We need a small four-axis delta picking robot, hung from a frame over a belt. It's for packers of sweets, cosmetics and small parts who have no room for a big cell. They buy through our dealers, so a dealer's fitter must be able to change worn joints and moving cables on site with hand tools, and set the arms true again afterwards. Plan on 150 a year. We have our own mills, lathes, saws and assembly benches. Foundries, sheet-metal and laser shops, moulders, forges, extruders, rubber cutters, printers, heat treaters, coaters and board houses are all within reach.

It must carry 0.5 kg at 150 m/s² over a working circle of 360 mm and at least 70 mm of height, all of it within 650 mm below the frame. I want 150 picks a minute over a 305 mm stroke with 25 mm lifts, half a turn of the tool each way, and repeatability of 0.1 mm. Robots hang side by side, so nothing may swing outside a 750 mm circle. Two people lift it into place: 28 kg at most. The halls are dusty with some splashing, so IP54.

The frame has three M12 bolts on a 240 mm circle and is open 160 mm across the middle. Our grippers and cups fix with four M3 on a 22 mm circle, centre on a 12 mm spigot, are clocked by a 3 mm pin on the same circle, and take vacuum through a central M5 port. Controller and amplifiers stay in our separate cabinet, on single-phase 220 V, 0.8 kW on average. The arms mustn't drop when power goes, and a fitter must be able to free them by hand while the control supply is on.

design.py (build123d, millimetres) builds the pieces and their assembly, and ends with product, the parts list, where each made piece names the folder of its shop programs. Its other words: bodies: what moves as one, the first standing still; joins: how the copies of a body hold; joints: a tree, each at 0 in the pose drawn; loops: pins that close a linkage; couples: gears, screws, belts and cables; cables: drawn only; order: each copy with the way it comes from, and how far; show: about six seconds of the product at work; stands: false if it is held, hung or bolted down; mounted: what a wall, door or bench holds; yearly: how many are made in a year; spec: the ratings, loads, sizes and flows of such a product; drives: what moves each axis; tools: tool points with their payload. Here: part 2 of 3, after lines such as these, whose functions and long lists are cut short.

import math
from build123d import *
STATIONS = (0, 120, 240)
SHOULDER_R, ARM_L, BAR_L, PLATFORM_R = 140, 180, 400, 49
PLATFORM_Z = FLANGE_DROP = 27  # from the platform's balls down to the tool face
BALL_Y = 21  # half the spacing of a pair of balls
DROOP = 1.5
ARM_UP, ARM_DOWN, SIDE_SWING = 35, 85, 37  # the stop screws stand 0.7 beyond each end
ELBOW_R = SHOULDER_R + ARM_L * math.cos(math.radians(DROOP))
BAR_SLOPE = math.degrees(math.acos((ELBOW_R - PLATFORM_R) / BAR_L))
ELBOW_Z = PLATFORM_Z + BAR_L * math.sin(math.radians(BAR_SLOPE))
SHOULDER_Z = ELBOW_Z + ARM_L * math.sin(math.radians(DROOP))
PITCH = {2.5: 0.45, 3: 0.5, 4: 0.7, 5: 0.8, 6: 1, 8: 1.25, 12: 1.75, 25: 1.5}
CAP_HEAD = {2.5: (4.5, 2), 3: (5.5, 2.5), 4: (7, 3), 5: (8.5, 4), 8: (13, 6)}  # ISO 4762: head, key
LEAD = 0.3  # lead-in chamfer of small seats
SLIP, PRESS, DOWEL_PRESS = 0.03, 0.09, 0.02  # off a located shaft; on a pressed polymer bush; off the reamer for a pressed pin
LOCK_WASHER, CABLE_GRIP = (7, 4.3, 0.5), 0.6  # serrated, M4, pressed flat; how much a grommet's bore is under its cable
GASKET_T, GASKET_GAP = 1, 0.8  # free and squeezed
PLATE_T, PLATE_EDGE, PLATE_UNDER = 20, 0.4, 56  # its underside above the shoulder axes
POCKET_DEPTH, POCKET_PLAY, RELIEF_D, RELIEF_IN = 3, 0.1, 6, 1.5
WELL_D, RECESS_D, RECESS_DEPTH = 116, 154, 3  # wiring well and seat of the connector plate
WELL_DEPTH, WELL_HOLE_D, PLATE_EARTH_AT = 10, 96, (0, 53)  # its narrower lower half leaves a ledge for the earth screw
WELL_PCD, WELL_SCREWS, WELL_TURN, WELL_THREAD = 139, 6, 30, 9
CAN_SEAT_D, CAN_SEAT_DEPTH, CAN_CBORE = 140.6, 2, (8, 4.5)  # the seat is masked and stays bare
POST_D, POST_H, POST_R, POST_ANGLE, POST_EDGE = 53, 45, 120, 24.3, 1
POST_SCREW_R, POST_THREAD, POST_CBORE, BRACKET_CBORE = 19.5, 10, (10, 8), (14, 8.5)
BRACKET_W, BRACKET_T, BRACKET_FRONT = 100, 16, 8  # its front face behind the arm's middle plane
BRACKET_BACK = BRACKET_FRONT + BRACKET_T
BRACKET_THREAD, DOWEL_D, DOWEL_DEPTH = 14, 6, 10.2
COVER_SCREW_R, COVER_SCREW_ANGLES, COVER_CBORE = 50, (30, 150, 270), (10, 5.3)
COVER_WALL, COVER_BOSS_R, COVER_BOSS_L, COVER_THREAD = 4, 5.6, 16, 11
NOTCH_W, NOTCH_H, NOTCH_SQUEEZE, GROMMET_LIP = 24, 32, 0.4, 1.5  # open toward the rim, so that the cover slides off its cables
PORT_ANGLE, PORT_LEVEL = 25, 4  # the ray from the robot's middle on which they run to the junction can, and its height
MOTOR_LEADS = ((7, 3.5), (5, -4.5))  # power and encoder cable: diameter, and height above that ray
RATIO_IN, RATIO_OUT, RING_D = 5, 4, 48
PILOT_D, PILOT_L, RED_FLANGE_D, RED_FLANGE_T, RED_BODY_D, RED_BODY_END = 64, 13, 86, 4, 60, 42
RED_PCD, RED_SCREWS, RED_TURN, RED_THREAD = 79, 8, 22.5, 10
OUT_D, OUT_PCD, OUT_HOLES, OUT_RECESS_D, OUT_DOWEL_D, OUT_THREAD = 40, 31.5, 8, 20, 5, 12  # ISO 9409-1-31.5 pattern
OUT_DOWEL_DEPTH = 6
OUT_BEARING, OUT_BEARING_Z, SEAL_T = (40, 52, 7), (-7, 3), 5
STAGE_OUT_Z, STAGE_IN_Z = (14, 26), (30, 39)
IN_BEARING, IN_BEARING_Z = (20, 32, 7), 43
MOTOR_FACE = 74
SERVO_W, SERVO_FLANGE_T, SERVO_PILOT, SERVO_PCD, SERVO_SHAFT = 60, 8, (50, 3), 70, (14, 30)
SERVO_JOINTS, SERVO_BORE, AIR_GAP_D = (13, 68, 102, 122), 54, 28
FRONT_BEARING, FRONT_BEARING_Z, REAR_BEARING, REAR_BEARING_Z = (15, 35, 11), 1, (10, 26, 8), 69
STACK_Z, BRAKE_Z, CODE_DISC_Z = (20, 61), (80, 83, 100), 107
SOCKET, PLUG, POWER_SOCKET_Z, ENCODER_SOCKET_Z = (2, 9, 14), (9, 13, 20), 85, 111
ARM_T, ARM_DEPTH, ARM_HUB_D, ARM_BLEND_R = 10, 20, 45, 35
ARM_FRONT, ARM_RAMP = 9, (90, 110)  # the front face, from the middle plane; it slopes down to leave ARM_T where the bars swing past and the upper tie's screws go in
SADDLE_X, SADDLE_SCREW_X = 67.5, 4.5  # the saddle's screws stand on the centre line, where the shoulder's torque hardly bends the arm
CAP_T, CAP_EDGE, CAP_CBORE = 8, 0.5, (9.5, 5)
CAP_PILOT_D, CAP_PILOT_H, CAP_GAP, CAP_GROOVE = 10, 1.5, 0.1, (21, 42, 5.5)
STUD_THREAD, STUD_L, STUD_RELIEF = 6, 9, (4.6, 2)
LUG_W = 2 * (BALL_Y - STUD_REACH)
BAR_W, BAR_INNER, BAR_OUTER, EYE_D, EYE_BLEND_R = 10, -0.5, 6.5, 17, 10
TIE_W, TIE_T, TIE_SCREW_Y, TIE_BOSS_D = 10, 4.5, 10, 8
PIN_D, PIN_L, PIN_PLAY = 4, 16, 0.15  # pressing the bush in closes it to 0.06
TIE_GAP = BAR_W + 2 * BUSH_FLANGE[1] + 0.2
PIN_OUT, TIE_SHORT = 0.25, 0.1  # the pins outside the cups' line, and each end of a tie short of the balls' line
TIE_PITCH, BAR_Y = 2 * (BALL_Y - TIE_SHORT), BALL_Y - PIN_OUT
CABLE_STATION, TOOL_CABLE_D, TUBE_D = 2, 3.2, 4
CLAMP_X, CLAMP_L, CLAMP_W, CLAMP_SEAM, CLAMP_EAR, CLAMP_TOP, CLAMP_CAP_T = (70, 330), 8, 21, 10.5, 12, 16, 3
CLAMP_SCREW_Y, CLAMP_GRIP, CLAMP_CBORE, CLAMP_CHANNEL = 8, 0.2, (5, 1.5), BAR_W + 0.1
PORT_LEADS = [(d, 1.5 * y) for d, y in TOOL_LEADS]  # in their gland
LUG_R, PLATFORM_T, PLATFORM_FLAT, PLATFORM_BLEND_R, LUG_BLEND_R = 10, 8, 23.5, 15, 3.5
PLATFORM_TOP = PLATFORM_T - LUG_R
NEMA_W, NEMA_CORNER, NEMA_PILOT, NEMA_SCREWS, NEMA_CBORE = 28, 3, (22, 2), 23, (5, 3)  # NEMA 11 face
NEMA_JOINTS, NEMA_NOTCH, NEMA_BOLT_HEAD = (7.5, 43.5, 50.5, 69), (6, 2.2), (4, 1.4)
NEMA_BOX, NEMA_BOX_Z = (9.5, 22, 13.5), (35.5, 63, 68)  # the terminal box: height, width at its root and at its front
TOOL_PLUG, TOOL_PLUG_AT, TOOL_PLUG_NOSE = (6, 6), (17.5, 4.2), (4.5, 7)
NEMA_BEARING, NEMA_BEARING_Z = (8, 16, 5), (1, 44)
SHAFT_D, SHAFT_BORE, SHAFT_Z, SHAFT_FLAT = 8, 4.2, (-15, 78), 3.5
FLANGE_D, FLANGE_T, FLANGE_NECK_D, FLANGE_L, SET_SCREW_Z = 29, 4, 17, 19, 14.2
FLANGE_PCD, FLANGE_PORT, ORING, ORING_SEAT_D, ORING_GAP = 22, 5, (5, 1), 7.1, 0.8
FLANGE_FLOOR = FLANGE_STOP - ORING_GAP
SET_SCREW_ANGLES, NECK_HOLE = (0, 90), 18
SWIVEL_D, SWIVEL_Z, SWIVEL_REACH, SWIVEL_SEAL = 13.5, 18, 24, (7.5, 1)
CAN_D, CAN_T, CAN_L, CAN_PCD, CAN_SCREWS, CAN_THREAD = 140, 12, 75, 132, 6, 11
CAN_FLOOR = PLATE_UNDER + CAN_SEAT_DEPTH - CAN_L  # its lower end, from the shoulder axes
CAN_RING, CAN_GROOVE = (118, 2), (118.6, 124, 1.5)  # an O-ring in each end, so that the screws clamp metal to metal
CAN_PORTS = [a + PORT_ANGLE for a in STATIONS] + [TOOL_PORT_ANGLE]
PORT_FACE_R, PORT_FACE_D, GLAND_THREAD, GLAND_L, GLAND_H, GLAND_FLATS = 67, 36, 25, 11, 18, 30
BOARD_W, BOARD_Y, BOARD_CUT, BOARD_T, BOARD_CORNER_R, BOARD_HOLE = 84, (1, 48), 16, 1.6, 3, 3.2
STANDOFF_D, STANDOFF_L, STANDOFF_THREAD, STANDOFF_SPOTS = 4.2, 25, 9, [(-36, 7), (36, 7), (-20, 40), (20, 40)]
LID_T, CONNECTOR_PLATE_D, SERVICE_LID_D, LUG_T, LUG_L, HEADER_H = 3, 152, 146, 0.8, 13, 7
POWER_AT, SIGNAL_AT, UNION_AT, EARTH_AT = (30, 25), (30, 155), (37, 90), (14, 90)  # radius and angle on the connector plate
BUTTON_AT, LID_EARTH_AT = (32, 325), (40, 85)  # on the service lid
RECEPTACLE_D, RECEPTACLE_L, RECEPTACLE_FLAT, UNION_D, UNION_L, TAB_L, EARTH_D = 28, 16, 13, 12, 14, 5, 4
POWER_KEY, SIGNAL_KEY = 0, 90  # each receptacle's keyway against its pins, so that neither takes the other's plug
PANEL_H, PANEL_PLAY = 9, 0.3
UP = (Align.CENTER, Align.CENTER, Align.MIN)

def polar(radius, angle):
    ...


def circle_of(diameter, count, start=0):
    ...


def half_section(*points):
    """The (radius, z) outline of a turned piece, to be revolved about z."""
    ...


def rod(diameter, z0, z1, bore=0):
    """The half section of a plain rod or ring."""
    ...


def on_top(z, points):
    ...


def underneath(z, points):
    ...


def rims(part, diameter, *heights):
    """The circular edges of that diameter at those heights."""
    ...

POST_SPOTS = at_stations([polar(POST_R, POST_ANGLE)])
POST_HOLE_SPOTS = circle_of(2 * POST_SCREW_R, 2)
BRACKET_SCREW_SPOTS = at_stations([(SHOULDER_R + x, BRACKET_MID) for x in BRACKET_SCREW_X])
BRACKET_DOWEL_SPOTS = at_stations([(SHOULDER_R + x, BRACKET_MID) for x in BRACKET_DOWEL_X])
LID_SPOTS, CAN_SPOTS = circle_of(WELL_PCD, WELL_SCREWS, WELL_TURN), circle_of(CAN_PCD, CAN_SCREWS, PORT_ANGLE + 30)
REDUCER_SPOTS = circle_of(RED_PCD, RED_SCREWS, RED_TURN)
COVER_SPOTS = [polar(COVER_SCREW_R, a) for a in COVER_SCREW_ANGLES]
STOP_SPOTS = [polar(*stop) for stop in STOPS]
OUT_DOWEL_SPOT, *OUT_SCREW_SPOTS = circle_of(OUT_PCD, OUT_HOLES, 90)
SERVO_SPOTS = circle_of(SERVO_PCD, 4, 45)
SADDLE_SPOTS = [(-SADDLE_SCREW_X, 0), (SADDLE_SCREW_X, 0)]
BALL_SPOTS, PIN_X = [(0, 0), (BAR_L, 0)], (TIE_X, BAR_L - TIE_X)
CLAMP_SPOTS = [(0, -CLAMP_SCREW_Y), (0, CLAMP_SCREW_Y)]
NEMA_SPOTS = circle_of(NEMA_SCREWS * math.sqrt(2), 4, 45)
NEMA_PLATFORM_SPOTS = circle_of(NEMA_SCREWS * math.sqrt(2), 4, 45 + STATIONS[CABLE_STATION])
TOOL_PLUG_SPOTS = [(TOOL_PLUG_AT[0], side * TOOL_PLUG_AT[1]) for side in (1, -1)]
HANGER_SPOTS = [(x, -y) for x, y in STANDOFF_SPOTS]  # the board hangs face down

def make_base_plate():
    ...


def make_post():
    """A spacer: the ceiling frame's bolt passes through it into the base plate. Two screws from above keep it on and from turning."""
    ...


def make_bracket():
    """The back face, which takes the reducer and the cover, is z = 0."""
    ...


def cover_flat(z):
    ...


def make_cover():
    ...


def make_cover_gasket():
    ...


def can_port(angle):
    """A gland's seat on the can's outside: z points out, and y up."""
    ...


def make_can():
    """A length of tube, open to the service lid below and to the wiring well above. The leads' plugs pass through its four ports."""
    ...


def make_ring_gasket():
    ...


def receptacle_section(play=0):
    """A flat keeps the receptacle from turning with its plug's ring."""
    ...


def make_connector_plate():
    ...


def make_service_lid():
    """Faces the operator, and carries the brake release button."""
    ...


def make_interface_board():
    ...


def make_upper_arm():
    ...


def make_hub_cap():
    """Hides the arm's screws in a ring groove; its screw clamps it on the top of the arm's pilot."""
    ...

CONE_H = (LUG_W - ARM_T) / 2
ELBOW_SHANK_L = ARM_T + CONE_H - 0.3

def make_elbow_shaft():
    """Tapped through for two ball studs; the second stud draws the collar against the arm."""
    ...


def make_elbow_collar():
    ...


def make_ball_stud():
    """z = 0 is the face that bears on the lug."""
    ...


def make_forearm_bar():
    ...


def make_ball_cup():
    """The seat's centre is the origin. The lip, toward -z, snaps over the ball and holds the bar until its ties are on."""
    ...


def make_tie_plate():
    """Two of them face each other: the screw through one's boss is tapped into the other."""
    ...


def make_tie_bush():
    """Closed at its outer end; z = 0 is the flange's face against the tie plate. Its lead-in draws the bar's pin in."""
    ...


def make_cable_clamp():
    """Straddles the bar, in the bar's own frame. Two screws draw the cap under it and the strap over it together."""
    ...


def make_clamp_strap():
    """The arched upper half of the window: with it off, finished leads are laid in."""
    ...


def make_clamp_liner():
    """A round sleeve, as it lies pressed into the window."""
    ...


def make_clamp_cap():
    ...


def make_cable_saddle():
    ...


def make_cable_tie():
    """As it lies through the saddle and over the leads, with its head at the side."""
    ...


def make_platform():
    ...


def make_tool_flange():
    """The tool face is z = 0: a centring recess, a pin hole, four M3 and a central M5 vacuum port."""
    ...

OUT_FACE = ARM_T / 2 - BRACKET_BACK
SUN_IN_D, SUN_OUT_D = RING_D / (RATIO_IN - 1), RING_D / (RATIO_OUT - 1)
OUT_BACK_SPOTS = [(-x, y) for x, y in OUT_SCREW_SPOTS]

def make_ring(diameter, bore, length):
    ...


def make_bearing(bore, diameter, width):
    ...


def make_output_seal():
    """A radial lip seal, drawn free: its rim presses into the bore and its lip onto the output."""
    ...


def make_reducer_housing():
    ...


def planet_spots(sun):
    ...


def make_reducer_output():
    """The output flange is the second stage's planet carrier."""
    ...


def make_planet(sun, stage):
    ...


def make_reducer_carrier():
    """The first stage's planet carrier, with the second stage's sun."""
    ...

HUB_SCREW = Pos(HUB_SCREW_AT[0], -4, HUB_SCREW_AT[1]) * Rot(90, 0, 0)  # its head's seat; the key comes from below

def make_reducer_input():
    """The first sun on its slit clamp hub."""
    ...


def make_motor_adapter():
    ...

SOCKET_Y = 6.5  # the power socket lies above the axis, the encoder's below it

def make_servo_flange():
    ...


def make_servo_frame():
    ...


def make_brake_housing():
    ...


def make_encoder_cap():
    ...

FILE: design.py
def make_servo_stator():
    """The lamination stack with its end windings."""
    with BuildPart() as stator:
        revolve(rod(SERVO_BORE, *STACK_Z, AIR_GAP_D + 1))
        revolve(rod(SERVO_BORE - 4, STACK_Z[0] - 6, STACK_Z[1] + 6, AIR_GAP_D + 4))
    return stator.part


def make_servo_rotor():
    with BuildPart() as rotor:
        revolve(rod(SERVO_SHAFT[0], -SERVO_SHAFT[1], REAR_BEARING_Z))
        revolve(rod(FRONT_BEARING[0], -SERVO_PILOT[1], STACK_Z[0]))
        revolve(rod(FRONT_BEARING[0] + 3, FRONT_BEARING_Z + FRONT_BEARING[2], STACK_Z[0]))
        revolve(rod(AIR_GAP_D, *STACK_Z))
        revolve(rod(REAR_BEARING[0], REAR_BEARING_Z, CODE_DISC_Z + 1))
        chamfer(rims(rotor, SERVO_SHAFT[0], -SERVO_SHAFT[1]), 2 * LEAD)
    return rotor.part


def make_brake_magnet():
    """The coil body with its spring-loaded armature plate."""
    with BuildPart() as magnet:
        revolve(rod(SERVO_BORE, BRAKE_Z[1], BRAKE_Z[2], REAR_BEARING[0] + 6))
        revolve(rod(SERVO_BORE, BRAKE_Z[1] + 3, BRAKE_Z[1] + 3.3, SERVO_BORE - 10), mode=Mode.SUBTRACT)
    return magnet.part


def make_encoder():
    """The read head's board on its carrier ring."""
    with BuildPart() as encoder:
        revolve(rod(46, SERVO_JOINTS[2], CODE_DISC_Z + 4.6))
        revolve(rod(40, SERVO_JOINTS[2], CODE_DISC_Z + 3), mode=Mode.SUBTRACT)
        with Locations((12, 0, CODE_DISC_Z + 1.5)):
            Box(6, 6, 1.5, align=UP)
    return encoder.part


def make_motor_plug():
    """A right-angle plug over its socket; the cable leaves toward -z."""
    with BuildPart() as plug:
        with Locations((PLUG[0] / 2, 0)):
            Box(*PLUG)
        chamfer(plug.edges().filter_by(Axis.Z).group_by(Axis.X)[-1], 1.5)
        Box(2 * SOCKET[0], SOCKET[1] - PRESS, SOCKET[2] - PRESS, mode=Mode.SUBTRACT)
    return plug.part


# ---- Bought: the tool motor and its air swivel; z from the motor's face, x toward its cable
def nema_square(z):
    with BuildSketch(Plane.XY.offset(z)) as square:
        RectangleRounded(NEMA_W, NEMA_W, NEMA_CORNER)
    return square.sketch


def make_stepper_front():
    with BuildPart() as cap:
        extrude(nema_square(0), NEMA_JOINTS[0])
        revolve(rod(NEMA_PILOT[0] - SLIP, -NEMA_PILOT[1], 0))
        Hole(SHAFT_D / 2 + 0.5)
        revolve(rod(NEMA_BEARING[1], NEMA_BEARING_Z[0], NEMA_JOINTS[0]), mode=Mode.SUBTRACT)
        with Locations(*NEMA_SPOTS):
            Cylinder(2.5 / 2, 5, align=UP, mode=Mode.SUBTRACT)
    return cap.part


def make_stepper_stator():
    with BuildPart() as stator:
        extrude(nema_square(NEMA_JOINTS[0]), NEMA_JOINTS[1] - NEMA_JOINTS[0])
        Hole(NEMA_BEARING[1] / 2, NEMA_JOINTS[3])
    return stator.part


def make_stepper_rear():
    """The rear cap, with the heads of the motor's own four bolts in its notched corners."""
    with BuildPart() as cap:
        extrude(nema_square(NEMA_JOINTS[1]), NEMA_JOINTS[2] - NEMA_JOINTS[1])
        Hole(SHAFT_D / 2 + 0.5, NEMA_JOINTS[3])
        revolve(rod(NEMA_BEARING[1], NEMA_JOINTS[1], NEMA_BEARING_Z[1] + NEMA_BEARING[2]), mode=Mode.SUBTRACT)
        with Locations(*on_top(NEMA_JOINTS[2] - NEMA_NOTCH[1], NEMA_SPOTS)):
            Box(NEMA_NOTCH[0], *NEMA_NOTCH, align=UP, mode=Mode.SUBTRACT)
            Cylinder(NEMA_BOLT_HEAD[0] / 2, NEMA_BOLT_HEAD[1], align=UP)
    return cap.part


def make_stepper_encoder():
    """The encoder's cap, with the terminal box that hangs down the motor's side and has a socket of five poles for the encoder and one of four for the motor."""
    (high, root, tip), side = NEMA_BOX, NEMA_W / 2
    front = side + high
    with BuildPart() as cap:
        with BuildSketch(Plane.XY.offset(NEMA_BOX_Z[0])):
            Polygon((side, -root / 2), (front, -tip / 2), (front, tip / 2), (side, root / 2), align=None)
        extrude(amount=NEMA_BOX_Z[2] - NEMA_BOX_Z[0])
        with BuildSketch(Plane.XZ):
            Polygon((front, NEMA_BOX_Z[1]), (front, NEMA_BOX_Z[2]), (side + 2, NEMA_BOX_Z[2]), align=None)
        extrude(amount=root, both=True, mode=Mode.SUBTRACT)
        extrude(nema_square(NEMA_JOINTS[2]), NEMA_JOINTS[3] - NEMA_JOINTS[2])
        Hole(SHAFT_D / 2 + 0.2, 2 * NEMA_JOINTS[3])
        revolve(rod(NEMA_W - 4, NEMA_JOINTS[2], NEMA_JOINTS[3] - 6), mode=Mode.SUBTRACT)
        with Locations(*on_top(NEMA_BOX_Z[0], TOOL_PLUG_SPOTS)):
            Cylinder(TOOL_PLUG_NOSE[0] / 2, TOOL_PLUG_NOSE[1], align=UP, mode=Mode.SUBTRACT)
    return cap.part


def make_tool_plug():
    """z = 0 is the terminal box's underside; the cable leaves toward -z."""
    with BuildPart() as plug:
        revolve(rod(TOOL_PLUG[0], -TOOL_PLUG[1], 0))
        revolve(rod(TOOL_PLUG_NOSE[0] + PRESS, 0, TOOL_PLUG_NOSE[1] - 0.5))
        chamfer(rims(plug, TOOL_PLUG[0], -TOOL_PLUG[1]) + rims(plug, TOOL_PLUG_NOSE[0] + PRESS, TOOL_PLUG_NOSE[1] - 0.5), LEAD)
    return plug.part


def make_stepper_rotor():
    """The hollow shaft with its toothed rotor and code disc; two flats for the set screws, M5 at the top."""
    with BuildPart() as rotor:
        revolve(rod(SHAFT_D - 0.01, *SHAFT_Z))
        revolve(rod(NEMA_BEARING[1] - 0.4, NEMA_JOINTS[0] + 2, NEMA_JOINTS[1] - 2))
        revolve(rod(NEMA_BEARING[0] + 1.6, NEMA_BEARING_Z[0] + NEMA_BEARING[2], NEMA_BEARING_Z[1]))
        revolve(rod(NEMA_W - 8, NEMA_JOINTS[3] - 8, NEMA_JOINTS[3] - 7))
        revolve(rod(SHAFT_BORE, *SHAFT_Z), mode=Mode.SUBTRACT)
        revolve(rod(5, SHAFT_Z[1] - 6, SHAFT_Z[1]), mode=Mode.SUBTRACT)
        with Locations(*[Rot(0, 0, a) * Pos(SHAFT_FLAT + 1, 0, SHAFT_Z[0] + 2) for a in SET_SCREW_ANGLES]):
            Box(2, SHAFT_D, 6, align=UP, mode=Mode.SUBTRACT)
    return rotor.part


def make_swivel_stem():
    with BuildPart() as stem:
        revolve(rod(5, -4, 14))
        with BuildSketch(Plane.XY.offset(SWIVEL_SEAL[1])):
            RegularPolygon(4, 6, major_radius=False)
        extrude(amount=5)
        Hole(1.25)
    return stem.part


def make_swivel_body():
    """The elbow, which stands still on the turning stem; its push-in mouth points to -x."""
    mouth = Pos(0, 0, SWIVEL_Z) * Rot(0, -90, 0)
    with BuildPart() as body:
        revolve(half_section((0, 6), (SWIVEL_D / 2 - 1.2, 6), (SWIVEL_D / 2 - 0.5, 7), (SWIVEL_D / 2 - 0.5, 8.5), (SWIVEL_D / 2, 8.5), (SWIVEL_D / 2, SWIVEL_Z - 0.5), (0, SWIVEL_Z - 0.5)))
        with Locations(mouth):
            Sphere(5.2)
            Cylinder(5, 10, align=UP)
        with Locations(mouth * Pos(0, 0, 10)):
            Cylinder(6, SWIVEL_REACH - 12, align=UP)
            Cylinder(4.5, SWIVEL_REACH - 10, align=UP)
        with Locations(mouth):
            Cylinder(TUBE_D / 2, SWIVEL_REACH, align=UP, mode=Mode.SUBTRACT)
        revolve(rod(5 + SLIP, 0, 14), mode=Mode.SUBTRACT)
        revolve(rod(2.5, 0, SWIVEL_Z), mode=Mode.SUBTRACT)
    return body.part


# ---- Bought: panel parts and fasteners
def make_receptacle(key):
    """Goes through the connector plate from above; z = 0 is the plate's top."""
    with BuildPart() as body:
        extrude(receptacle_section(), -RECEPTACLE_L)
        revolve(rod(RECEPTACLE_D + 6, 0, 2.5))
        revolve(rod(RECEPTACLE_D, 2.5, PANEL_H, RECEPTACLE_D - 4))
        chamfer(rims(body, RECEPTACLE_D, PANEL_H), 2 * LEAD)
        with Locations(Rot(0, 0, key) * Pos(RECEPTACLE_D / 2 - 2, 0, 2.5)):
            Box(3, 2.5, PANEL_H - 2.5, align=UP, mode=Mode.SUBTRACT)
        with Locations(*on_top(2.5, circle_of(RECEPTACLE_D - 10, 14) + circle_of(RECEPTACLE_D - 18, 8))):
            Cylinder(0.6, PANEL_H - 4, align=UP)
    return body.part


def make_union():
    with BuildPart() as body:
        revolve(rod(UNION_D, -UNION_L, PANEL_H, TUBE_D))
        revolve(rod(UNION_D + 6, 0, 2.5, TUBE_D))
        chamfer(rims(body, UNION_D, -UNION_L, PANEL_H), 2 * LEAD)
    return body.part


def make_nut(thread, across, height):
    with BuildPart() as nut:
        with BuildSketch():
            RegularPolygon(across / 2, 6, major_radius=False)
            Circle(thread / 2, mode=Mode.SUBTRACT)
        extrude(amount=height)
    return nut.part


def make_button():
    with BuildPart() as button:
        revolve(rod(UNION_D, -UNION_L, 0))
        revolve(rod(UNION_D + 3, 0, 2))
        revolve(rod(UNION_D - 3, 2, 4))
        chamfer(rims(button, UNION_D + 3, 2) + rims(button, UNION_D - 3, 4), 2 * LEAD)
        with Locations((-3, 0, -UNION_L - TAB_L), (3, 0, -UNION_L - TAB_L)):
            Box(0.5, 2.8, TAB_L, align=UP)
    return button.part


def make_ring_lug():
    with BuildPart() as lug:
        with BuildSketch():
            Circle(4)
            with Locations((6, 0)):
                Rectangle(12, 4)
            Circle(2.15, mode=Mode.SUBTRACT)
        extrude(amount=LUG_T)
        with Locations((LUG_L - 3, 0, 0)):
            Box(6, 4, 3.5, align=UP)
    return lug.part


def motor_ray(radius, height=0):
    """A place on the first station's ray, in the cover's own frame: z points to the junction can, and y up."""
    x, y = polar(radius, PORT_ANGLE)
    return Pos(SHOULDER_R - x, PORT_LEVEL + height, y - BRACKET_BACK - GASKET_GAP) * Rot(0, 90 + PORT_ANGLE, 0)


def ray_at(cover_x):
    """The radius at which that ray crosses a plane of the cover."""
    return (SHOULDER_R - cover_x) / math.cos(math.radians(PORT_ANGLE))


def make_edge_grommet():
    """Slit to go over both cables, and drawn free, in the cover's own frame: the notch slides onto its groove."""
    wall = cover_flat(NOTCH_H / 2) - COVER_WALL / 2
    with BuildPart() as grommet:
        with Locations((wall, PORT_LEVEL, -NOTCH_SQUEEZE)):
            Box(COVER_WALL + 0.4, NOTCH_W + 2 * NOTCH_SQUEEZE, NOTCH_H + 2 * NOTCH_SQUEEZE, align=UP)
        with Locations(*[(wall + side * (COVER_WALL + 1.4) / 2, PORT_LEVEL, 0) for side in (-1, 1)]):
            Box(1, NOTCH_W + 2 * GROMMET_LIP, NOTCH_H + GROMMET_LIP, align=UP)
        for diameter, height in MOTOR_LEADS:
            with Locations(motor_ray(ray_at(wall), height)):
                Hole((diameter - CABLE_GRIP) / 2)
    return grommet.part


def make_gland(leads):
    """z = 0 is its seat. It closes round finished leads; its slit insert, which seals and anchors them, is drawn in one with it"""
    with BuildPart() as gland:
        revolve(rod(GLAND_THREAD, -GLAND_L, 0))
        with BuildSketch():
            RegularPolygon(GLAND_FLATS / 2, 6, major_radius=False)
        extrude(amount=GLAND_H / 2)
        revolve(rod(GLAND_FLATS - 2, 0, GLAND_H))
        fillet(rims(gland, GLAND_FLATS - 2, GLAND_H), 4)
        for diameter, height in leads:
            with Locations((0, height)):
                Hole(diameter / 2)
    return gland.part


def make_standoff():
    """Blind, so that the connector plate stays tight; z = 0 is its closed end."""
    with BuildPart() as standoff:
        revolve(rod(STANDOFF_D, 0, STANDOFF_L))
        revolve(rod(STANDOFF_D + PRESS, 0, LID_T))
        revolve(rod(3, STANDOFF_L - STANDOFF_THREAD, STANDOFF_L), mode=Mode.SUBTRACT)
    return standoff.part


def make_o_ring(bore, cord):
    with BuildPart() as ring:
        Torus((bore + cord) / 2, cord / 2)
    return ring.part


def make_pin(diameter, length):
    with BuildPart() as pin:
        revolve(rod(diameter, 0, length))
        chamfer(rims(pin, diameter, 0, length), diameter / 10)
    return pin.part


def hex_socket(z, key):
    with BuildSketch(Plane.XY.offset(z)) as socket:
        RegularPolygon(key / 2, 6, major_radius=False)
    return socket.sketch


def make_screw(size, length):
    head, key = CAP_HEAD[size]
    with BuildPart() as screw:
        revolve(rod(size, -length, 0))
        revolve(rod(head, 0, size))
        chamfer(rims(screw, head, size) + rims(screw, size, -length), size / 12)
        extrude(hex_socket(size, key), -0.55 * size, mode=Mode.SUBTRACT)
    return screw.part


def make_button_screw(length):
    with BuildPart() as screw:
        revolve(half_section((0, -length), (1.55, -length), (2, 0.5 - length), (2, 0), (3.8, 0), (3.8, 0.35), (3.4, 0.9), (2.5, 1.75), (1.6, 2.2), (0, 2.2)))
        extrude(hex_socket(2.2, 2.5), -1.5, mode=Mode.SUBTRACT)
    return screw.part


def make_set_screw(length):
    with BuildPart() as screw:
        revolve(rod(3, -length, 0))
        chamfer(rims(screw, 3, -length), 0.35)
        extrude(hex_socket(0, 1.5), -1.5, mode=Mode.SUBTRACT)
    return screw.part


# ---- Frames. A station's x points outward and its y along the shoulder axis, toward the motor
FLIP = Rot(180, 0, 0)
stations = [Rot(0, 0, a) * Pos(SHOULDER_R, 0, SHOULDER_Z) for a in STATIONS]
brackets = [s * Pos(0, BRACKET_BACK, 0) * Rot(90, 0, 0) for s in stations]
reducers = [b * Rot(0, 180, 0) for b in brackets]
outputs = [r * Rot(0, 0, DROOP) for r in reducers]
servos = [r * Pos(0, 0, MOTOR_FACE) for r in reducers]
covers = [r * Pos(0, 0, GASKET_GAP) for r in reducers]
arms = [s * Rot(0, DROOP, 0) * Rot(90, 0, 0) for s in stations]
elbows = [a * Pos(ARM_L, 0, 0) for a in arms]
pairs = [Rot(0, 0, a) * Pos(ELBOW_R, 0, ELBOW_Z) * Rot(0, 180 - BAR_SLOPE, 0) for a in STATIONS]  # x down the bars, y across the pair
bars = [p * Pos(0, side * BAR_Y, 0) * Rot(-90 * side, 0, 0) for p in pairs for side in (-1, 1)]
ties = [p * Pos(x, 0, 0) for p in pairs for x in PIN_X]
tie_plates = [t * turn * Rot(0, 0, 90) * Pos(0, 0, TIE_GAP / 2) for t in ties for turn in (Rot(0, 0, 0), FLIP)]
clamps = [bars[2 * CABLE_STATION] * Pos(x, 0, 0) for x in CLAMP_X]
clamp_caps = [c * Pos(0, 0, BAR_INNER) * FLIP for c in clamps]
saddle = arms[CABLE_STATION] * Pos(SADDLE_X, 0, ARM_FRONT)
platform = Pos(0, 0, PLATFORM_Z)
wrists = [platform * Rot(0, 0, a) * Pos(PLATFORM_R, 0, 0) * Rot(90, 0, 0) for a in STATIONS]
stepper = platform * Rot(0, 0, STATIONS[CABLE_STATION]) * Pos(0, 0, PLATFORM_TOP)
swivel = stepper * Pos(0, 0, SHAFT_Z[1])
flange = stepper * Pos(0, 0, -FLANGE_DROP - PLATFORM_TOP)
base = Pos(0, 0, SHOULDER_Z + PLATE_UNDER)
can = Pos(0, 0, SHOULDER_Z + CAN_FLOOR)
ports = [can * can_port(angle) for angle in CAN_PORTS]
service_lid = can * Pos(0, 0, -LID_T)
lid = base * Pos(0, 0, PLATE_T - RECESS_DEPTH + GASKET_GAP)
board = lid * Pos(0, 0, LID_T - STANDOFF_L) * FLIP
posts = [base * Pos(x, y, PLATE_T) * Rot(0, 0, a + POST_ANGLE) for a, (x, y) in zip(STATIONS, POST_SPOTS)]
button = service_lid * Pos(*polar(*BUTTON_AT)) * FLIP
tool_plugs = [stepper * place for place in on_top(NEMA_BOX_Z[0], TOOL_PLUG_SPOTS)]
plugs = [s * Pos(SERVO_W / 2, y, z) for s in servos for y, z in ((SOCKET_Y, POWER_SOCKET_Z), (-SOCKET_Y, ENCODER_SOCKET_Z))]
lid_earth = lid * Pos(*polar(*EARTH_AT), 0) * Rot(0, 0, -90) * FLIP
service_earth = can * Pos(*polar(*LID_EARTH_AT))
plate_earth = base * Pos(*PLATE_EARTH_AT, CAN_SEAT_DEPTH) * Rot(0, 0, -30) * FLIP
earths = [lid_earth, service_earth, plate_earth]
WASHER_T = LOCK_WASHER[2]
EARTH_STACK = 2 * WASHER_T + LUG_T  # a serrated washer bites into the bare metal; then the lug, and a second washer under the nut
SQUEEZE = (GASKET_GAP - GASKET_T) / 2


def on_lid(place, z):
    return lid * Pos(*polar(*place), z)


def copies(piece, places):
    return [place * piece for place in places]


def each(frames, *places):
    return [frame * place for frame in frames for place in places]


if __name__ == "__main__":
    assembly = Compound(children=[
        base * make_base_plate(),  # Base plate-1
        *copies(make_post(), posts),  # Post
        *copies(make_screw(5, 45), each(posts, *on_top(POST_H - POST_CBORE[1], POST_HOLE_SPOTS))),  # Post screw
        *copies(make_bracket(), brackets),  # Bracket
        *copies(make_pin(DOWEL_D, 20), each([base], *on_top(POCKET_DEPTH - DOWEL_DEPTH, BRACKET_DOWEL_SPOTS))),  # Bracket dowel
        *copies(make_screw(8, 20), each([base], *on_top(PLATE_T - BRACKET_CBORE[1], BRACKET_SCREW_SPOTS))),  # Bracket screw
        *copies(make_screw(8, 10), each(brackets, *on_top(BRACKET_T, STOP_SPOTS))),  # Stop screw
        *copies(make_cover(), covers),  # Cover
        *copies(make_cover_gasket(), each(reducers, Pos(0, 0, SQUEEZE))),  # Cover gasket
        *copies(make_screw(5, 20), each(brackets, *on_top(BRACKET_T - COVER_CBORE[1], COVER_SPOTS))),  # Cover screw
        *copies(make_edge_grommet(), covers),  # Cover grommet
        *copies(make_reducer_housing(), reducers),  # Reducer housing
        *copies(make_output_seal(), each(reducers, Pos(0, 0, -PILOT_L))),  # Output seal
        *copies(make_bearing(*OUT_BEARING), each(reducers, *[Pos(0, 0, z) for z in OUT_BEARING_Z])),  # Output bearing
        *copies(make_reducer_output(), outputs),  # Reducer output
        *copies(make_planet(SUN_OUT_D, STAGE_OUT_Z), each(outputs, *on_top(STAGE_OUT_Z[0] + 0.5, planet_spots(SUN_OUT_D)))),  # Output planet
        *copies(make_reducer_carrier(), reducers),  # Reducer carrier
        *copies(make_planet(SUN_IN_D, STAGE_IN_Z), each(reducers, *on_top(STAGE_IN_Z[0] + 0.5, planet_spots(SUN_IN_D)))),  # Input planet
        *copies(make_reducer_input(), reducers),  # Reducer input
        *copies(make_bearing(*IN_BEARING), each(reducers, Pos(0, 0, IN_BEARING_Z))),  # Input bearing
        *copies(make_motor_adapter(), reducers),  # Motor adapter
        *copies(make_screw(4, 12), each(reducers, HUB_SCREW)),  # Hub screw
        *copies(make_screw(4, 12), each(reducers, *on_top(RED_FLANGE_T, REDUCER_SPOTS))),  # Reducer screw
        *copies(make_servo_flange(), servos),  # Servo flange
        *copies(make_servo_frame(), servos),  # Servo frame
        *copies(make_servo_stator(), servos),  # Servo stator
        *copies(make_servo_rotor(), servos),  # Servo rotor
        *copies(make_bearing(*FRONT_BEARING), each(servos, Pos(0, 0, FRONT_BEARING_Z))),  # Servo front bearing
        *copies(make_bearing(*REAR_BEARING), each(servos, Pos(0, 0, REAR_BEARING_Z))),  # Servo rear bearing
        *copies(make_brake_housing(), servos),  # Brake housing
        *copies(make_brake_magnet(), servos),  # Brake magnet
        *copies(make_ring(SERVO_BORE - 8, REAR_BEARING[0], BRAKE_Z[1] - BRAKE_Z[0] - 0.2), each(servos, Pos(0, 0, BRAKE_Z[0] + 0.1))),  # Brake disc
        *copies(make_encoder(), servos),  # Encoder
        *copies(make_ring(32, REAR_BEARING[0], 1), each(servos, Pos(0, 0, CODE_DISC_Z))),  # Code disc
        *copies(make_encoder_cap(), servos),  # Encoder cap
        *copies(make_screw(5, 16), each(servos, *on_top(SERVO_FLANGE_T, SERVO_SPOTS))),  # Servo screw
        *copies(make_motor_plug(), plugs[::2]),  # Power plug
        *copies(make_motor_plug(), plugs[1::2]),  # Encoder plug
        can * make_can(),  # Junction can-1
        *copies(make_o_ring(*CAN_RING), [can * Pos(0, 0, z) for z in (CAN_L - CAN_GROOVE[2] / 2, CAN_GROOVE[2] / 2)]),  # Can O ring
        *copies(make_screw(4, 20), each([base], *on_top(PLATE_T - RECESS_DEPTH - CAN_CBORE[1], CAN_SPOTS))),  # Can screw
        *copies(make_gland(MOTOR_LEADS), ports[:-1]),  # Motor gland
        ports[-1] * make_gland(PORT_LEADS),  # Tool gland-1
        lid * Pos(0, 0, SQUEEZE - GASKET_GAP) * make_ring_gasket(),  # Ring gasket-1
        lid * make_connector_plate(),  # Connector plate-1
        service_lid * make_service_lid(),  # Service lid-1
        *copies(make_button_screw(10), each([lid], *on_top(LID_T, LID_SPOTS)) + each([service_lid], *underneath(0, CAN_SPOTS))),  # Well screw
        *copies(make_standoff(), each([lid], *underneath(LID_T, HANGER_SPOTS))),  # Standoff
        board * make_interface_board(),  # Interface board-1
        *copies(make_screw(3, 6), each([board], *on_top(BOARD_T, STANDOFF_SPOTS))),  # Board screw
        on_lid(POWER_AT, LID_T) * make_receptacle(POWER_KEY),  # Power receptacle-1
        on_lid(SIGNAL_AT, LID_T) * make_receptacle(SIGNAL_KEY),  # Signal receptacle-1
        *copies(make_nut(RECEPTACLE_D, 32, 4), [on_lid(POWER_AT, -4), on_lid(SIGNAL_AT, -4)]),  # Receptacle nut
        on_lid(UNION_AT, LID_T) * make_union(),  # Air union-1
        button * make_button(),  # Brake release button-1
        *copies(make_nut(UNION_D, 14, 4), [on_lid(UNION_AT, -4), button * Pos(0, 0, -LID_T - 4)]),  # Panel nut
        *copies(make_pin(EARTH_D, 12), each(earths[:2], Pos(0, 0, -LID_T))),  # Earth stud
        *copies(make_ring(*LOCK_WASHER), each(earths, Pos(0, 0, 0), Pos(0, 0, WASHER_T + LUG_T))),  # Earth washer
        *copies(make_ring_lug(), each(earths, Pos(0, 0, WASHER_T))),  # Earth lug
        *copies(make_nut(EARTH_D, 7, 3.2), each(earths[:2], Pos(0, 0, EARTH_STACK))),  # Earth nut
        plate_earth * Pos(0, 0, EARTH_STACK) * make_button_screw(10),  # Earth screw-1
        *copies(make_upper_arm(), arms),  # Upper arm
        *copies(make_pin(OUT_DOWEL_D, 12), each(arms, Pos(*OUT_DOWEL_SPOT, -ARM_T / 2 - OUT_DOWEL_DEPTH))),  # Arm dowel
        *copies(make_screw(5, 25), each(arms, *on_top(ARM_FRONT, OUT_SCREW_SPOTS))),  # Arm screw
        *copies(make_hub_cap(), each(arms, Pos(0, 0, ARM_FRONT + CAP_GAP))),  # Hub cap
        *copies(make_screw(5, 12), each(arms, Pos(0, 0, ARM_FRONT + CAP_GAP + CAP_T - CAP_CBORE[1]))),  # Cap screw
        *copies(make_elbow_shaft(), each(elbows, Pos(0, 0, ARM_T / 2))),  # Elbow shaft
        *copies(make_elbow_collar(), each(elbows, FLIP * Pos(0, 0, ARM_T / 2))),  # Elbow collar
        *copies(make_ball_stud(), each(elbows + wrists, Pos(0, 0, LUG_W / 2), FLIP * Pos(0, 0, LUG_W / 2))),  # Ball stud
        saddle * make_cable_saddle(),  # Cable saddle-1
        *copies(make_screw(2.5, 20), each([saddle], *underneath(-ARM_FRONT - ARM_T / 2, SADDLE_SPOTS))),  # Saddle screw
        saddle * make_cable_tie(),  # Cable tie-1
        *copies(make_forearm_bar(), bars),  # Forearm bar
        *copies(make_ball_cup(), each(bars, *on_top(0, BALL_SPOTS))),  # Ball cup

        *copies(make_pin(PIN_D, PIN_L), each(bars, *[Pos(x, PIN_L / 2, PIN_OUT) * Rot(90, 0, 0) for x in PIN_X])),  # Tie pin
        *copies(make_tie_plate(), tie_plates),  # Tie plate
        *copies(make_tie_bush(), each(tie_plates, Pos(-TIE_PITCH / 2, 0), Pos(TIE_PITCH / 2, 0))),  # Tie bush
        *copies(make_screw(4, 20), each(tie_plates, Pos(TIE_SCREW_Y, 0, TIE_T))),  # Tie screw
        *copies(make_cable_clamp(), clamps),  # Cable clamp
        *copies(make_clamp_strap(), clamps),  # Clamp strap
        *copies(make_clamp_liner(), clamps),  # Clamp liner
        *copies(make_clamp_cap(), clamp_caps),  # Clamp cap
        *copies(make_screw(2.5, 16), each(clamp_caps, *on_top(CLAMP_CAP_T - CLAMP_CBORE[1], CLAMP_SPOTS))),  # Clamp screw
        platform * make_platform(),  # Platform-1
        stepper * make_stepper_front(),  # Tool motor front-1
        stepper * make_stepper_stator(),  # Tool motor stator-1
        stepper * make_stepper_rear(),  # Tool motor rear-1
        stepper * make_stepper_encoder(),  # Tool motor encoder-1
        stepper * make_stepper_rotor(),  # Tool motor rotor-1
        *copies(make_bearing(*NEMA_BEARING), [stepper * Pos(0, 0, z) for z in NEMA_BEARING_Z]),  # Tool motor bearing
        *copies(make_screw(2.5, 8), each([platform], *underneath(NEMA_CBORE[1] - LUG_R, NEMA_PLATFORM_SPOTS))),  # Tool motor screw
        tool_plugs[0] * make_tool_plug(),  # Tool plug-1
        tool_plugs[1] * make_tool_plug(),  # Tool encoder plug-1
        swivel * make_ring(SWIVEL_SEAL[0], 5, SWIVEL_SEAL[1]),  # Swivel seal-1
        swivel * make_swivel_stem(),  # Swivel stem-1
        swivel * make_swivel_body(),  # Swivel body-1
        flange * make_tool_flange(),  # Tool flange-1
        flange * Pos(0, 0, FLANGE_FLOOR + ORING_GAP / 2) * make_o_ring(*ORING),  # Shaft O ring-1
        *copies(make_set_screw(4), [flange * Rot(0, 0, a) * Pos(SHAFT_FLAT + 4, 0, SET_SCREW_Z) * Rot(0, 90, 0) for a in SET_SCREW_ANGLES]),  # Set screw
    ])


# ---- The product
def made(name, material, finish):
    return {name: {"folder": name.lower().replace(" ", "_"), "material": material, "finish": finish}}


def unit(bought, parts):
    """The parts of one bought unit: finish and grams of each."""
    return {name: {"bought": bought, "finish": finish, "grams": grams} for name, (finish, grams) in parts.items()}


def thread(size, start, end, male=False, pitch=None):
    return {"male": male, "d": size, "pitch": pitch or PITCH[size], "from": list(start), "to": list(end)}


def tapped_along_z(size, spots, z0, z1):
    return [thread(size, (x, y, z0), (x, y, z1)) for x, y in spots]


def spot(frame, x=0, y=0, z=0):
    return [round(v, 4) for v in (frame * Pos(x, y, z)).position]


def way(frame, x=0, y=0, z=1):
    return [round(v, 6) for v in ((frame * Pos(x, y, z)).position - frame.position).normalized()]


def names(piece, index=0, count=1):
    """The copies of a piece that belong to the index-th of its assemblies."""
    return [f"{piece}-{index * count + k + 1}" for k in range(count)]


def kit(index, counts):
    return [copy for piece, count in counts.items() for copy in names(piece, index, count)]


SERVO = "AC servo motor 60 mm, 220 V 400 W, 1.27 Nm, 6000 rpm at most, with 24 V brake, and batteryless 17-bit multi-turn absolute encoder that also reports its thermal sensor"
REDUCER = "planetary reducer size 64, flange output, two stages, 20:1, 40 Nm rated and 80 Nm in acceleration, reduced backlash"
STEPPER = "NEMA 11 hollow-shaft closed-loop stepper motor 24 V 1 A, 0.14 Nm, with 688 bearings and 14-bit single-turn absolute encoder"
SWIVEL = "rotary push-in elbow fitting M5 for 4 mm tube"
RATIO, EFFICIENCY = RATIO_IN * RATIO_OUT, 0.94
SERVO_RATED, SERVO_PEAK, SERVO_RPM = 1.27, 3.8, 6000
AL_7075, AL_6061, AL_5052, STEEL, POLYMER = "aluminium 7075-T6", "aluminium 6061-T6", "aluminium 5052-H32", "mild steel S235", "acetal (POM)"
SATIN, BLACK, WHITE = "aluminium", "#2b2b2b paint", "#f4f4f4 paint"

pieces = {
    **made("Base plate", STEEL, BLACK),
    **made("Post", AL_6061, WHITE),
    **made("Bracket", STEEL, BLACK),
    **made("Cover", "aluminium A356", WHITE),
    **made("Cover gasket", "rubber EPDM", "black rubber"),
    **made("Junction can", AL_6061, SATIN),
    **made("Ring gasket", "rubber EPDM", "black rubber"),
    **made("Connector plate", AL_5052, SATIN),
    **made("Service lid", AL_5052, SATIN),
    **made("Interface board", "FR4", "green plastic"),
    **made("Upper arm", AL_7075, SATIN),
    **made("Hub cap", AL_6061, SATIN),
    **made("Elbow shaft", "stainless steel 303", "stainless steel"),
    **made("Elbow collar", "stainless steel 303", "stainless steel"),
    **made("Ball stud", "stainless steel 420", "stainless steel"),
    **made("Forearm bar", AL_7075, SATIN),
    **made("Ball cup", POLYMER, "#77773a plastic"),
    **made("Tie plate", AL_7075, SATIN),
    **made("Tie bush", POLYMER, "#b4b464 plastic"),
    **made("Clamp strap", AL_6061, SATIN),
    **made("Cable clamp", AL_6061, SATIN),
    **made("Clamp cap", AL_6061, SATIN),
    **made("Cable saddle", POLYMER, "black plastic"),
    **made("Platform", AL_7075, SATIN),
    **made("Tool flange", "stainless steel 303", "stainless steel"),
    **unit(REDUCER, {
        "Reducer housing": ("blackened steel", 540), "Output seal": ("black rubber", 7), "Output bearing": ("steel", 30), "Reducer output": ("blackened steel", 310),
        "Output planet": ("steel", 15), "Reducer carrier": ("steel", 75), "Input planet": ("steel", 14), "Reducer input": ("steel", 75),
        "Input bearing": ("steel", 18), "Motor adapter": ("aluminium", 185)}),
    **unit(SERVO, {
        "Servo flange": ("aluminium", 85), "Servo frame": ("black paint", 100), "Servo stator": ("copper", 630), "Servo rotor": ("steel", 290),
        "Servo front bearing": ("steel", 45), "Servo rear bearing": ("steel", 19), "Brake housing": ("black paint", 125), "Brake magnet": ("steel", 290),
        "Brake disc": ("brown plastic", 15), "Encoder": ("green plastic", 20), "Code disc": ("glass", 3), "Encoder cap": ("black plastic", 30)}),
    **unit(STEPPER, {
        "Tool motor front": ("aluminium", 13), "Tool motor stator": ("black paint", 110), "Tool motor rear": ("aluminium", 10),
        "Tool motor encoder": ("black plastic", 18), "Tool motor rotor": ("stainless steel", 60), "Tool motor bearing": ("steel", 4)}),
    **unit(SWIVEL, {"Swivel stem": ("nickel", 4), "Swivel seal": ("black plastic", 0.1), "Swivel body": ("#d8d8d8 plastic", 5)}),
    **unit("keyed motor plug, 6 poles, 250 V 9 A", {"Power plug": ("black plastic", 8)}),
    **unit("keyed encoder plug, 7 poles, screened", {"Encoder plug": ("black plastic", 8)}),
    **unit("keyed miniature snap-in plug, 4 poles, 60 V 1.5 A, screened", {"Tool plug": ("black plastic", 1)}),
    **unit("keyed miniature snap-in plug, 5 poles, 60 V 1.5 A, screened", {"Tool encoder plug": ("black plastic", 1)}),
    **unit(f"keyed panel receptacle M28, 22 poles, key at {POWER_KEY} degrees, 250 V 10 A, IP67", {"Power receptacle": ("nickel", 45)}),
    **unit(f"keyed panel receptacle M28, 22 poles, key at {SIGNAL_KEY} degrees, 60 V 3 A, screened, IP67", {"Signal receptacle": ("nickel", 45)}),
    **unit("lock nut M28 x 1", {"Receptacle nut": ("nickel", 9)}),
    **unit("bulkhead push-in union M12 for 4 mm tube", {"Air union": ("nickel", 14)}),
    **unit("momentary push button M12, 24 V 2 A, IP65", {"Brake release button": ("stainless steel", 8)}),
    **unit("lock nut M12 x 1", {"Panel nut": ("nickel", 2)}),
    **unit("ring terminal M4, 1.5 mm2", {"Earth lug": ("tin", 1)}),
    **unit("serrated contact washer M4, 4.3 x 7 x 0.5", {"Earth washer": ("stainless steel", 0.1)}),
    **unit("blind self-clinching standoff, M3 thread, 25 long", {"Standoff": ("stainless steel", 2)}),
    **unit("split rubber edge grommet EPDM for a 24 x 32 notch in a 4 mm wall, cables of 7 and 5 mm", {"Cover grommet": ("black rubber", 5)}),
    **unit("split cable gland M25 x 1.5 with strain relief, IP54, slit insert for 7 and 5 mm", {"Motor gland": ("black plastic", 16)}),
    **unit("split cable gland M25 x 1.5 with strain relief, IP54, slit insert for 3.2, 3.2 and 4 mm", {"Tool gland": ("black plastic", 16)}),
    **unit("slit silicone rubber cable sleeve 8 x 0.6, 8 long", {"Clamp liner": ("light grey rubber", 0.1)}),
    **unit("nylon cable tie 2.5 x 100", {"Cable tie": ("#d8dce8 plastic", 0.2)}),
    **{name: {"bought": size, "finish": "stainless steel"} for name, size in {
        "Post screw": "ISO4762 M5x45", "Bracket screw": "ISO4762 M8x20", "Stop screw": "ISO4762 M8x10", "Cover screw": "ISO4762 M5x20",
        "Servo screw": "ISO4762 M5x16", "Well screw": "ISO7380 M4x10",
        "Board screw": "ISO4762 M3x6", "Cap screw": "ISO4762 M5x12", "Saddle screw": "ISO4762 M2.5x20",
        "Tie screw": "ISO4762 M4x20", "Clamp screw": "ISO4762 M2.5x16", "Tool motor screw": "ISO4762 M2.5x8", "Can screw": "ISO4762 M4x20",
        "Bracket dowel": "ISO2338 6x20", "Arm dowel": "ISO2338 5x12", "Tie pin": "ISO2338 4x16",
        "Earth stud": "STUD M4x12", "Earth nut": "ISO4032 M4", "Earth screw": "ISO7380 M4x10"}.items()},
    # These carry the shoulder's torque by friction, on unpainted, degreased faces: M4 tightened to 5 Nm and M5 to 8.5 Nm
    **{name: {"bought": size, "finish": "blackened steel"} for name, size in {
        "Hub screw": "ISO4762 M4x12 12.9", "Reducer screw": "ISO4762 M4x12 12.9", "Arm screw": "ISO4762 M5x25 12.9"}.items()},
    "Set screw": {"bought": "ISO4026 M3x4", "finish": "blackened steel"},
    "Shaft O ring": {"bought": "ORING 5x1"},
    "Can O ring": {"bought": "ORING 118x2"},
}
for piece, threads in {
    "Reducer output": tapped_along_z(5, OUT_BACK_SPOTS, OUT_FACE, OUT_FACE + OUT_THREAD),
    "Reducer input": [thread(4, spot(HUB_SCREW, z=-4.75), spot(HUB_SCREW, z=-15))],
    "Motor adapter": tapped_along_z(5, SERVO_SPOTS, MOTOR_FACE, MOTOR_FACE - 12),
    "Tool motor front": tapped_along_z(2.5, NEMA_SPOTS, 0, 5),
    "Tool motor rotor": tapped_along_z(5, [(0, 0)], SHAFT_Z[1], SHAFT_Z[1] - 6),
    "Swivel stem": [thread(5, (0, 0, 0), (0, 0, -4), male=True)],
    "Power receptacle": [thread(RECEPTACLE_D, (0, 0, 0), (0, 0, -RECEPTACLE_L), True, 1)],
    "Signal receptacle": [thread(RECEPTACLE_D, (0, 0, 0), (0, 0, -RECEPTACLE_L), True, 1)],
    "Receptacle nut": [thread(RECEPTACLE_D, (0, 0, 4), (0, 0, 0), pitch=1)],
    "Air union": [thread(UNION_D, (0, 0, 0), (0, 0, -UNION_L), True, 1)],
    "Brake release button": [thread(UNION_D, (0, 0, 0), (0, 0, -UNION_L), True, 1)],
    "Panel nut": [thread(UNION_D, (0, 0, 4), (0, 0, 0), pitch=1)],
    "Motor gland": [thread(GLAND_THREAD, (0, 0, 0), (0, 0, -GLAND_L), male=True)],
    "Tool gland": [thread(GLAND_THREAD, (0, 0, 0), (0, 0, -GLAND_L), male=True)],
    "Standoff": tapped_along_z(3, [(0, 0)], STANDOFF_L, STANDOFF_L - STANDOFF_THREAD),
    "Ball stud": [thread(STUD_THREAD, (0, 0, -STUD_RELIEF[1]), (0, 0, -STUD_L), male=True)],
    "Elbow shaft": tapped_along_z(STUD_THREAD, [(0, 0)], CONE_H, -ELBOW_SHANK_L),
    "Platform": [thread(STUD_THREAD, spot(w, z=-LUG_W / 2), spot(w, z=LUG_W / 2)) for w in [platform.inverse() * w for w in wrists]],
}.items():
    pieces[piece]["threads"] = threads

REDUCER_FIXED = {"Reducer housing": 1, "Output seal": 1, "Output bearing": 2, "Input bearing": 1, "Motor adapter": 1}
REDUCER_OUTPUT, REDUCER_CARRIER = {"Reducer output": 1, "Output planet": 3}, {"Reducer carrier": 1, "Input planet": 3}
SERVO_FIXED = dict.fromkeys(("Servo flange", "Servo frame", "Servo stator", "Servo front bearing", "Servo rear bearing", "Brake housing", "Brake magnet", "Encoder", "Encoder cap"), 1)
SERVO_ROTOR = {"Servo rotor": 1, "Brake disc": 1, "Code disc": 1}
ARM_KIT = {"Upper arm": 1, "Arm dowel": 1, "Arm screw": 7, "Hub cap": 1, "Cap screw": 1, "Elbow shaft": 1, "Elbow collar": 1, "Ball stud": 2}
BAR_KIT, TIE_KIT = {"Forearm bar": 1, "Ball cup": 2, "Tie pin": 2}, {"Tie plate": 2, "Tie bush": 4, "Tie screw": 2}
STEPPER_FIXED = {"Tool motor front": 1, "Tool motor stator": 1, "Tool motor rear": 1, "Tool motor encoder": 1, "Tool motor bearing": 2}
ARM_NAMES = [f"arm {i + 1}" for i in range(3)]
BAR_NAMES = [f"bar {i + 1}{side}" for i in range(3) for side in "ab"]
TIE_NAMES = [f"{end} tie {i + 1}" for i in range(3) for end in ("upper", "lower")]
CABLE_ARM, CABLE_BAR = ARM_NAMES[CABLE_STATION], BAR_NAMES[2 * CABLE_STATION]

bodies, joints, loops, couples, drives, joins = {"frame": ["Base plate-1"]}, [], [], [], [], []
for i, (station, arm) in enumerate(zip(stations, ARM_NAMES)):
    n, shaft = i + 1, {"type": "hinge", "on": "frame", "at": spot(station), "axis": way(station, 0, 1, 0)}
    bodies[arm] = kit(i, ARM_KIT | REDUCER_OUTPUT)
    bodies[f"carrier {n}"] = kit(i, REDUCER_CARRIER)
    bodies[f"rotor {n}"] = kit(i, SERVO_ROTOR | {"Reducer input": 1, "Hub screw": 1})
    # The range is that between the stops. The controller also keeps 48 degrees between arm and bars, as the upper tie meets the arm at 37, and at 47 when swung fully aside
    joints += [
        {"name": f"shoulder {n}", "moves": arm, "range": [-ARM_UP - DROOP, ARM_DOWN - DROOP], **shaft},
        {"name": f"carrier {n}", "moves": f"carrier {n}", **shaft},
        {"name": f"rotor {n}", "moves": f"rotor {n}", **shaft}]
    couples += [
        {"follows": f"carrier {n}", "drive": f"shoulder {n}", "ratio": RATIO_OUT, "between": [f"Reducer carrier-{n}", f"Reducer output-{n}"], "unit": True},
        {"follows": f"rotor {n}", "drive": f"carrier {n}", "ratio": RATIO_IN, "between": [f"Reducer input-{n}", f"Reducer carrier-{n}"], "unit": True}]
    # 0.5 kg at 150 m/s2 asks 53 Nm in the middle of the working circle and 66 at its edge
    drives.append({"joint": f"shoulder {n}", "by": [f"Servo stator-{n}", f"Servo rotor-{n}"], "rated": round(SERVO_RATED * RATIO * EFFICIENCY, 1),
                   "peak": round(SERVO_PEAK * RATIO * EFFICIENCY, 1), "speed": SERVO_RPM * 6 / RATIO, "brake": True})
    joins += [[f"Reducer input-{n}", f"Servo rotor-{n}", "clamp"]]
    # The plugs are pushed on and latch; the latches aren't drawn
    joins += [[f"Power plug-{n}", f"Brake housing-{n}", "press"], [f"Encoder plug-{n}", f"Encoder cap-{n}", "press"]]
for k, name in enumerate(BAR_NAMES):
    bodies[name] = kit(k, BAR_KIT)
    joins += [[copy, f"Forearm bar-{k + 1}", "press"] for copy in bodies[name][1:]]
for k, name in enumerate(TIE_NAMES):
    bodies[name] = kit(k, TIE_KIT)
# All twelve ball joints are alike: the two ties of a pair bow its bars, which press the cups onto the balls
for i, arm in enumerate(ARM_NAMES):
    (a, b), (bar_a, bar_b) = [bar * Pos(0, 0, PIN_OUT) for bar in bars[2 * i:2 * i + 2]], BAR_NAMES[2 * i:2 * i + 2]
    (upper, lower), (upper_tie, lower_tie) = ties[2 * i:2 * i + 2], TIE_NAMES[2 * i:2 * i + 2]
    pivot = {"type": "hinge", "axis": way(upper), "range": [-SIDE_SWING, SIDE_SWING]}
    joints += [
        {"name": f"elbow {i + 1}", "type": "ball", "on": arm, "moves": bar_a, "at": spot(a), "axis": way(a)},
        {"name": f"{upper_tie}a", "on": bar_a, "moves": upper_tie, "at": spot(upper, y=-BALL_Y), **pivot},
        {"name": f"{upper_tie}b", "on": upper_tie, "moves": bar_b, "at": spot(upper, y=BALL_Y), **pivot},
        {"name": f"{lower_tie}a", "on": bar_a, "moves": lower_tie, "at": spot(lower, y=-BALL_Y), **pivot}]
    loops += [
        {"between": [lower_tie, bar_b], "at": spot(lower, y=BALL_Y), "axis": way(lower)},
        {"between": [bar_b, arm], "type": "ball", "at": spot(b)},
        {"between": [bar_b, "platform"], "type": "ball", "at": spot(b, BAR_L)}]
    if i:
        loops.append({"between": [bar_a, "platform"], "type": "ball", "at": spot(a, BAR_L)})
joins += [[bush, f"Tie plate-{k + 1}", "press"] for k in range(len(tie_plates)) for bush in names("Tie bush", k, 2)]
# Standoffs and studs are self-clinching: the soft aluminium sheet flows into their grooves, which aren't drawn
STANDOFFS = names("Standoff", 0, len(STANDOFF_SPOTS))
joins += [[insert, "Connector plate-1", "press"] for insert in STANDOFFS + ["Earth stud-1"]] + [["Earth stud-2", "Service lid-1", "press"]]
TOOL_PLUGS = ["Tool plug-1", "Tool encoder plug-1"]
joins += [[plug, "Tool motor encoder-1", "press"] for plug in TOOL_PLUGS] + [["Cable tie-1", "Cable saddle-1", "tie"]]
joins += [[f"Clamp liner-{n}", f"Cable clamp-{n}", "press"] for n in (1, 2)]
bodies[CABLE_ARM] += kit(0, {"Cable saddle": 1, "Saddle screw": 2, "Cable tie": 1})
bodies[CABLE_BAR] += kit(0, {"Cable clamp": 2, "Clamp strap": 2, "Clamp liner": 2, "Clamp cap": 2, "Clamp screw": 4})
bodies["platform"] = kit(0, STEPPER_FIXED | {"Platform": 1, "Tool motor screw": 4, "Tool plug": 1, "Tool encoder plug": 1, "Swivel body": 1}) + names("Ball stud", 1, 6)
bodies["tool"] = kit(0, {"Tool motor rotor": 1, "Swivel stem": 1, "Swivel seal": 1, "Tool flange": 1, "Shaft O ring": 1, "Set screw": 2})
joints += [
    {"name": "wrist", "type": "ball", "on": BAR_NAMES[0], "moves": "platform", "at": spot(bars[0], BAR_L, 0, PIN_OUT), "axis": way(bars[0])},
    {"name": "tool", "type": "hinge", "on": "platform", "moves": "tool", "at": spot(flange), "axis": [0, 0, 1], "range": [-180, 180]}]
# The absolute encoder knows the flange's angle at power-up, and the shaft's flats clock the flange's pin hole to it.
# Rated tool: 0.00015 kg m2, and 0.75 kg mm off the axis at 150 m/s2; the front bearing then carries 125 N radially, a tenth of its rating
drives.append({"joint": "tool", "by": ["Tool motor stator-1", "Tool motor rotor-1"], "rated": 0.1, "peak": 0.14, "speed": 3600, "brake": False})


def put(copies, frame, direction, travel):
    return {"put": copies, "from": way(frame, *direction), "travel": travel}


def group(name, first, *steps):
    return {"group": name, "steps": [{"put": first}, *steps]}


PLUS_X, MINUS_X, PLUS_Y, PLUS_Z, MINUS_Z = (1, 0, 0), (-1, 0, 0), (0, 1, 0), (0, 0, 1), (0, 0, -1)


def earth_steps(index, fastener):
    under, over = names("Earth washer", index, 2)
    return [put([part], earths[index], PLUS_Z, 15) for part in (under, *names("Earth lug", index), over, fastener)]


def tie_steps(k):
    """One plate is pushed over the pins, and the other closed on it."""
    outer, inner = 2 * k, 2 * k + 1
    return [
        *[group(f"tie plate {j + 1}", names("Tie plate", j), put(names("Tie bush", j, 2), tie_plates[j], MINUS_Z, 20)) for j in (outer, inner)],
        put([f"@tie plate {outer + 1}"], tie_plates[outer], PLUS_Z, 20),
        {"put": [f"@tie plate {inner + 1}"], "path": [[4 * v for v in way(tie_plates[inner])], [40 * v for v in way(ties[k], 1 - 2 * (k % 2), 0, -0.5)]]},
        *[put(names("Tie screw", j), tie_plates[j], PLUS_Z, 22) for j in (outer, inner)]]


# Every screw and ball stud but the earth terminals is set with thread locker. The ball studs, whose shanks are soft, are tightened to 4 Nm.
# Both receptacles come as finished, tested harnesses. Their motor plugs go out through the can's ports, and the glands close round the leads.
order = [
    {"put": ["Base plate-1"]},
    put(names("Post", 0, 3), base, PLUS_Z, 20),
    put(names("Post screw", 0, 6), base, PLUS_Z, 55),
    group("can", ["Junction can-1"], put(["Can O ring-1"], can, PLUS_Z, 10), put(["Can O ring-2"], can, MINUS_Z, 10)),
    put(["@can"], base, MINUS_Z, 20),
    put(names("Can screw", 0, CAN_SCREWS), base, PLUS_Z, 30),
    group("connectors", ["Connector plate-1"],
          put(STANDOFFS + ["Earth stud-1"], lid, PLUS_Z, 30),
          put(["Power receptacle-1", "Signal receptacle-1", "Air union-1"], lid, PLUS_Z, 30),
          put(["Receptacle nut-1", "Receptacle nut-2", "Panel nut-1"], lid, MINUS_Z, 30),
          *earth_steps(0, "Earth nut-1")),
    put(["Ring gasket-1"], base, PLUS_Z, 20),
    put(["@connectors"], base, PLUS_Z, 40),
    put(names("Well screw", 0, WELL_SCREWS), base, PLUS_Z, 20),
    *earth_steps(2, "Earth screw-1"),
    put(["Interface board-1"], base, MINUS_Z, 80),
    put(names("Board screw", 0, len(STANDOFFS)), base, MINUS_Z, 80),
    *[put([gland], port, PLUS_Z, 15) for gland, port in zip(names("Motor gland", 0, 3) + ["Tool gland-1"], ports)]]
for i, (bracket, reducer) in enumerate(zip(brackets, reducers)):
    order += [
        group(f"bracket {i + 1}", names("Bracket", i), put(names("Bracket dowel", i, 2), bracket, PLUS_Y, 25), put(names("Stop screw", i, 2), bracket, PLUS_Z, 20)),
        put([f"@bracket {i + 1}"], base, MINUS_Z, 30),
        put(names("Bracket screw", i, 3), base, PLUS_Z, 40),
        put(kit(i, REDUCER_FIXED | REDUCER_OUTPUT | REDUCER_CARRIER | {"Reducer input": 1}), reducer, PLUS_Z, 40),
        put(names("Reducer screw", i, RED_SCREWS), reducer, PLUS_Z, 90),
        put(kit(i, SERVO_FIXED | SERVO_ROTOR), reducer, PLUS_Z, 45),
        put(names("Servo screw", i, 4), reducer, PLUS_Z, 125),
        put(names("Hub screw", i), reducer * HUB_SCREW, PLUS_Z, 45),
        put(names("Cover gasket", i), reducer, PLUS_Z, 200),  # a closed ring: it goes over the motor before the leads are plugged in
        put(kit(i, {"Power plug": 1, "Encoder plug": 1}), reducer, PLUS_X, 10),
        put(names("Cover grommet", i), reducer, PLUS_X, 10),
        put(names("Cover", i), reducer, PLUS_Z, 200),
        put(names("Cover screw", i, 3), bracket, PLUS_Z, 30)]
for i, arm in enumerate(arms):
    near_stud, far_stud = names("Ball stud", i, 2)
    saddle_steps = [put(["Cable saddle-1"], arm, PLUS_Z, 10), put(names("Saddle screw", 0, 2), arm, MINUS_Z, 25)] * (i == CABLE_STATION)
    order += [
        put(names("Arm dowel", i), arm, PLUS_Z, 15),
        group(f"upper arm {i + 1}", names("Upper arm", i),
              put(names("Elbow shaft", i), arm, PLUS_Z, 25), put(names("Elbow collar", i), arm, MINUS_Z, 10),
              put([near_stud], arm, PLUS_Z, 15), put([far_stud], arm, MINUS_Z, 15), *saddle_steps),
        put([f"@upper arm {i + 1}"], arm, PLUS_Z, 20),
        put(names("Arm screw", i, 7), arm, PLUS_Z, 30),
        put(names("Hub cap", i), arm, PLUS_Z, 15),
        put(names("Cap screw", i), arm, PLUS_Z, 20)]
order.append(group(
    "platform", ["Platform-1"],
    *[put([stud], wrist, side, 15) for i, wrist in enumerate(wrists) for stud, side in zip(names("Ball stud", 3 + i, 2), (PLUS_Z, MINUS_Z))],
    put(kit(0, STEPPER_FIXED | {"Tool motor rotor": 1}), stepper, PLUS_Z, 30),
    put(names("Tool motor screw", 0, 4), stepper, MINUS_Z, 20),
    put(["Shaft O ring-1"], stepper, MINUS_Z, 10),
    put(["Tool flange-1"], stepper, MINUS_Z, 20),
    *[put([screw], flange * Rot(0, 0, a), PLUS_X, 10) for screw, a in zip(names("Set screw", 0, 2), SET_SCREW_ANGLES)],
    put(["Swivel stem-1", "Swivel seal-1", "Swivel body-1"], stepper, PLUS_Z, 10)))
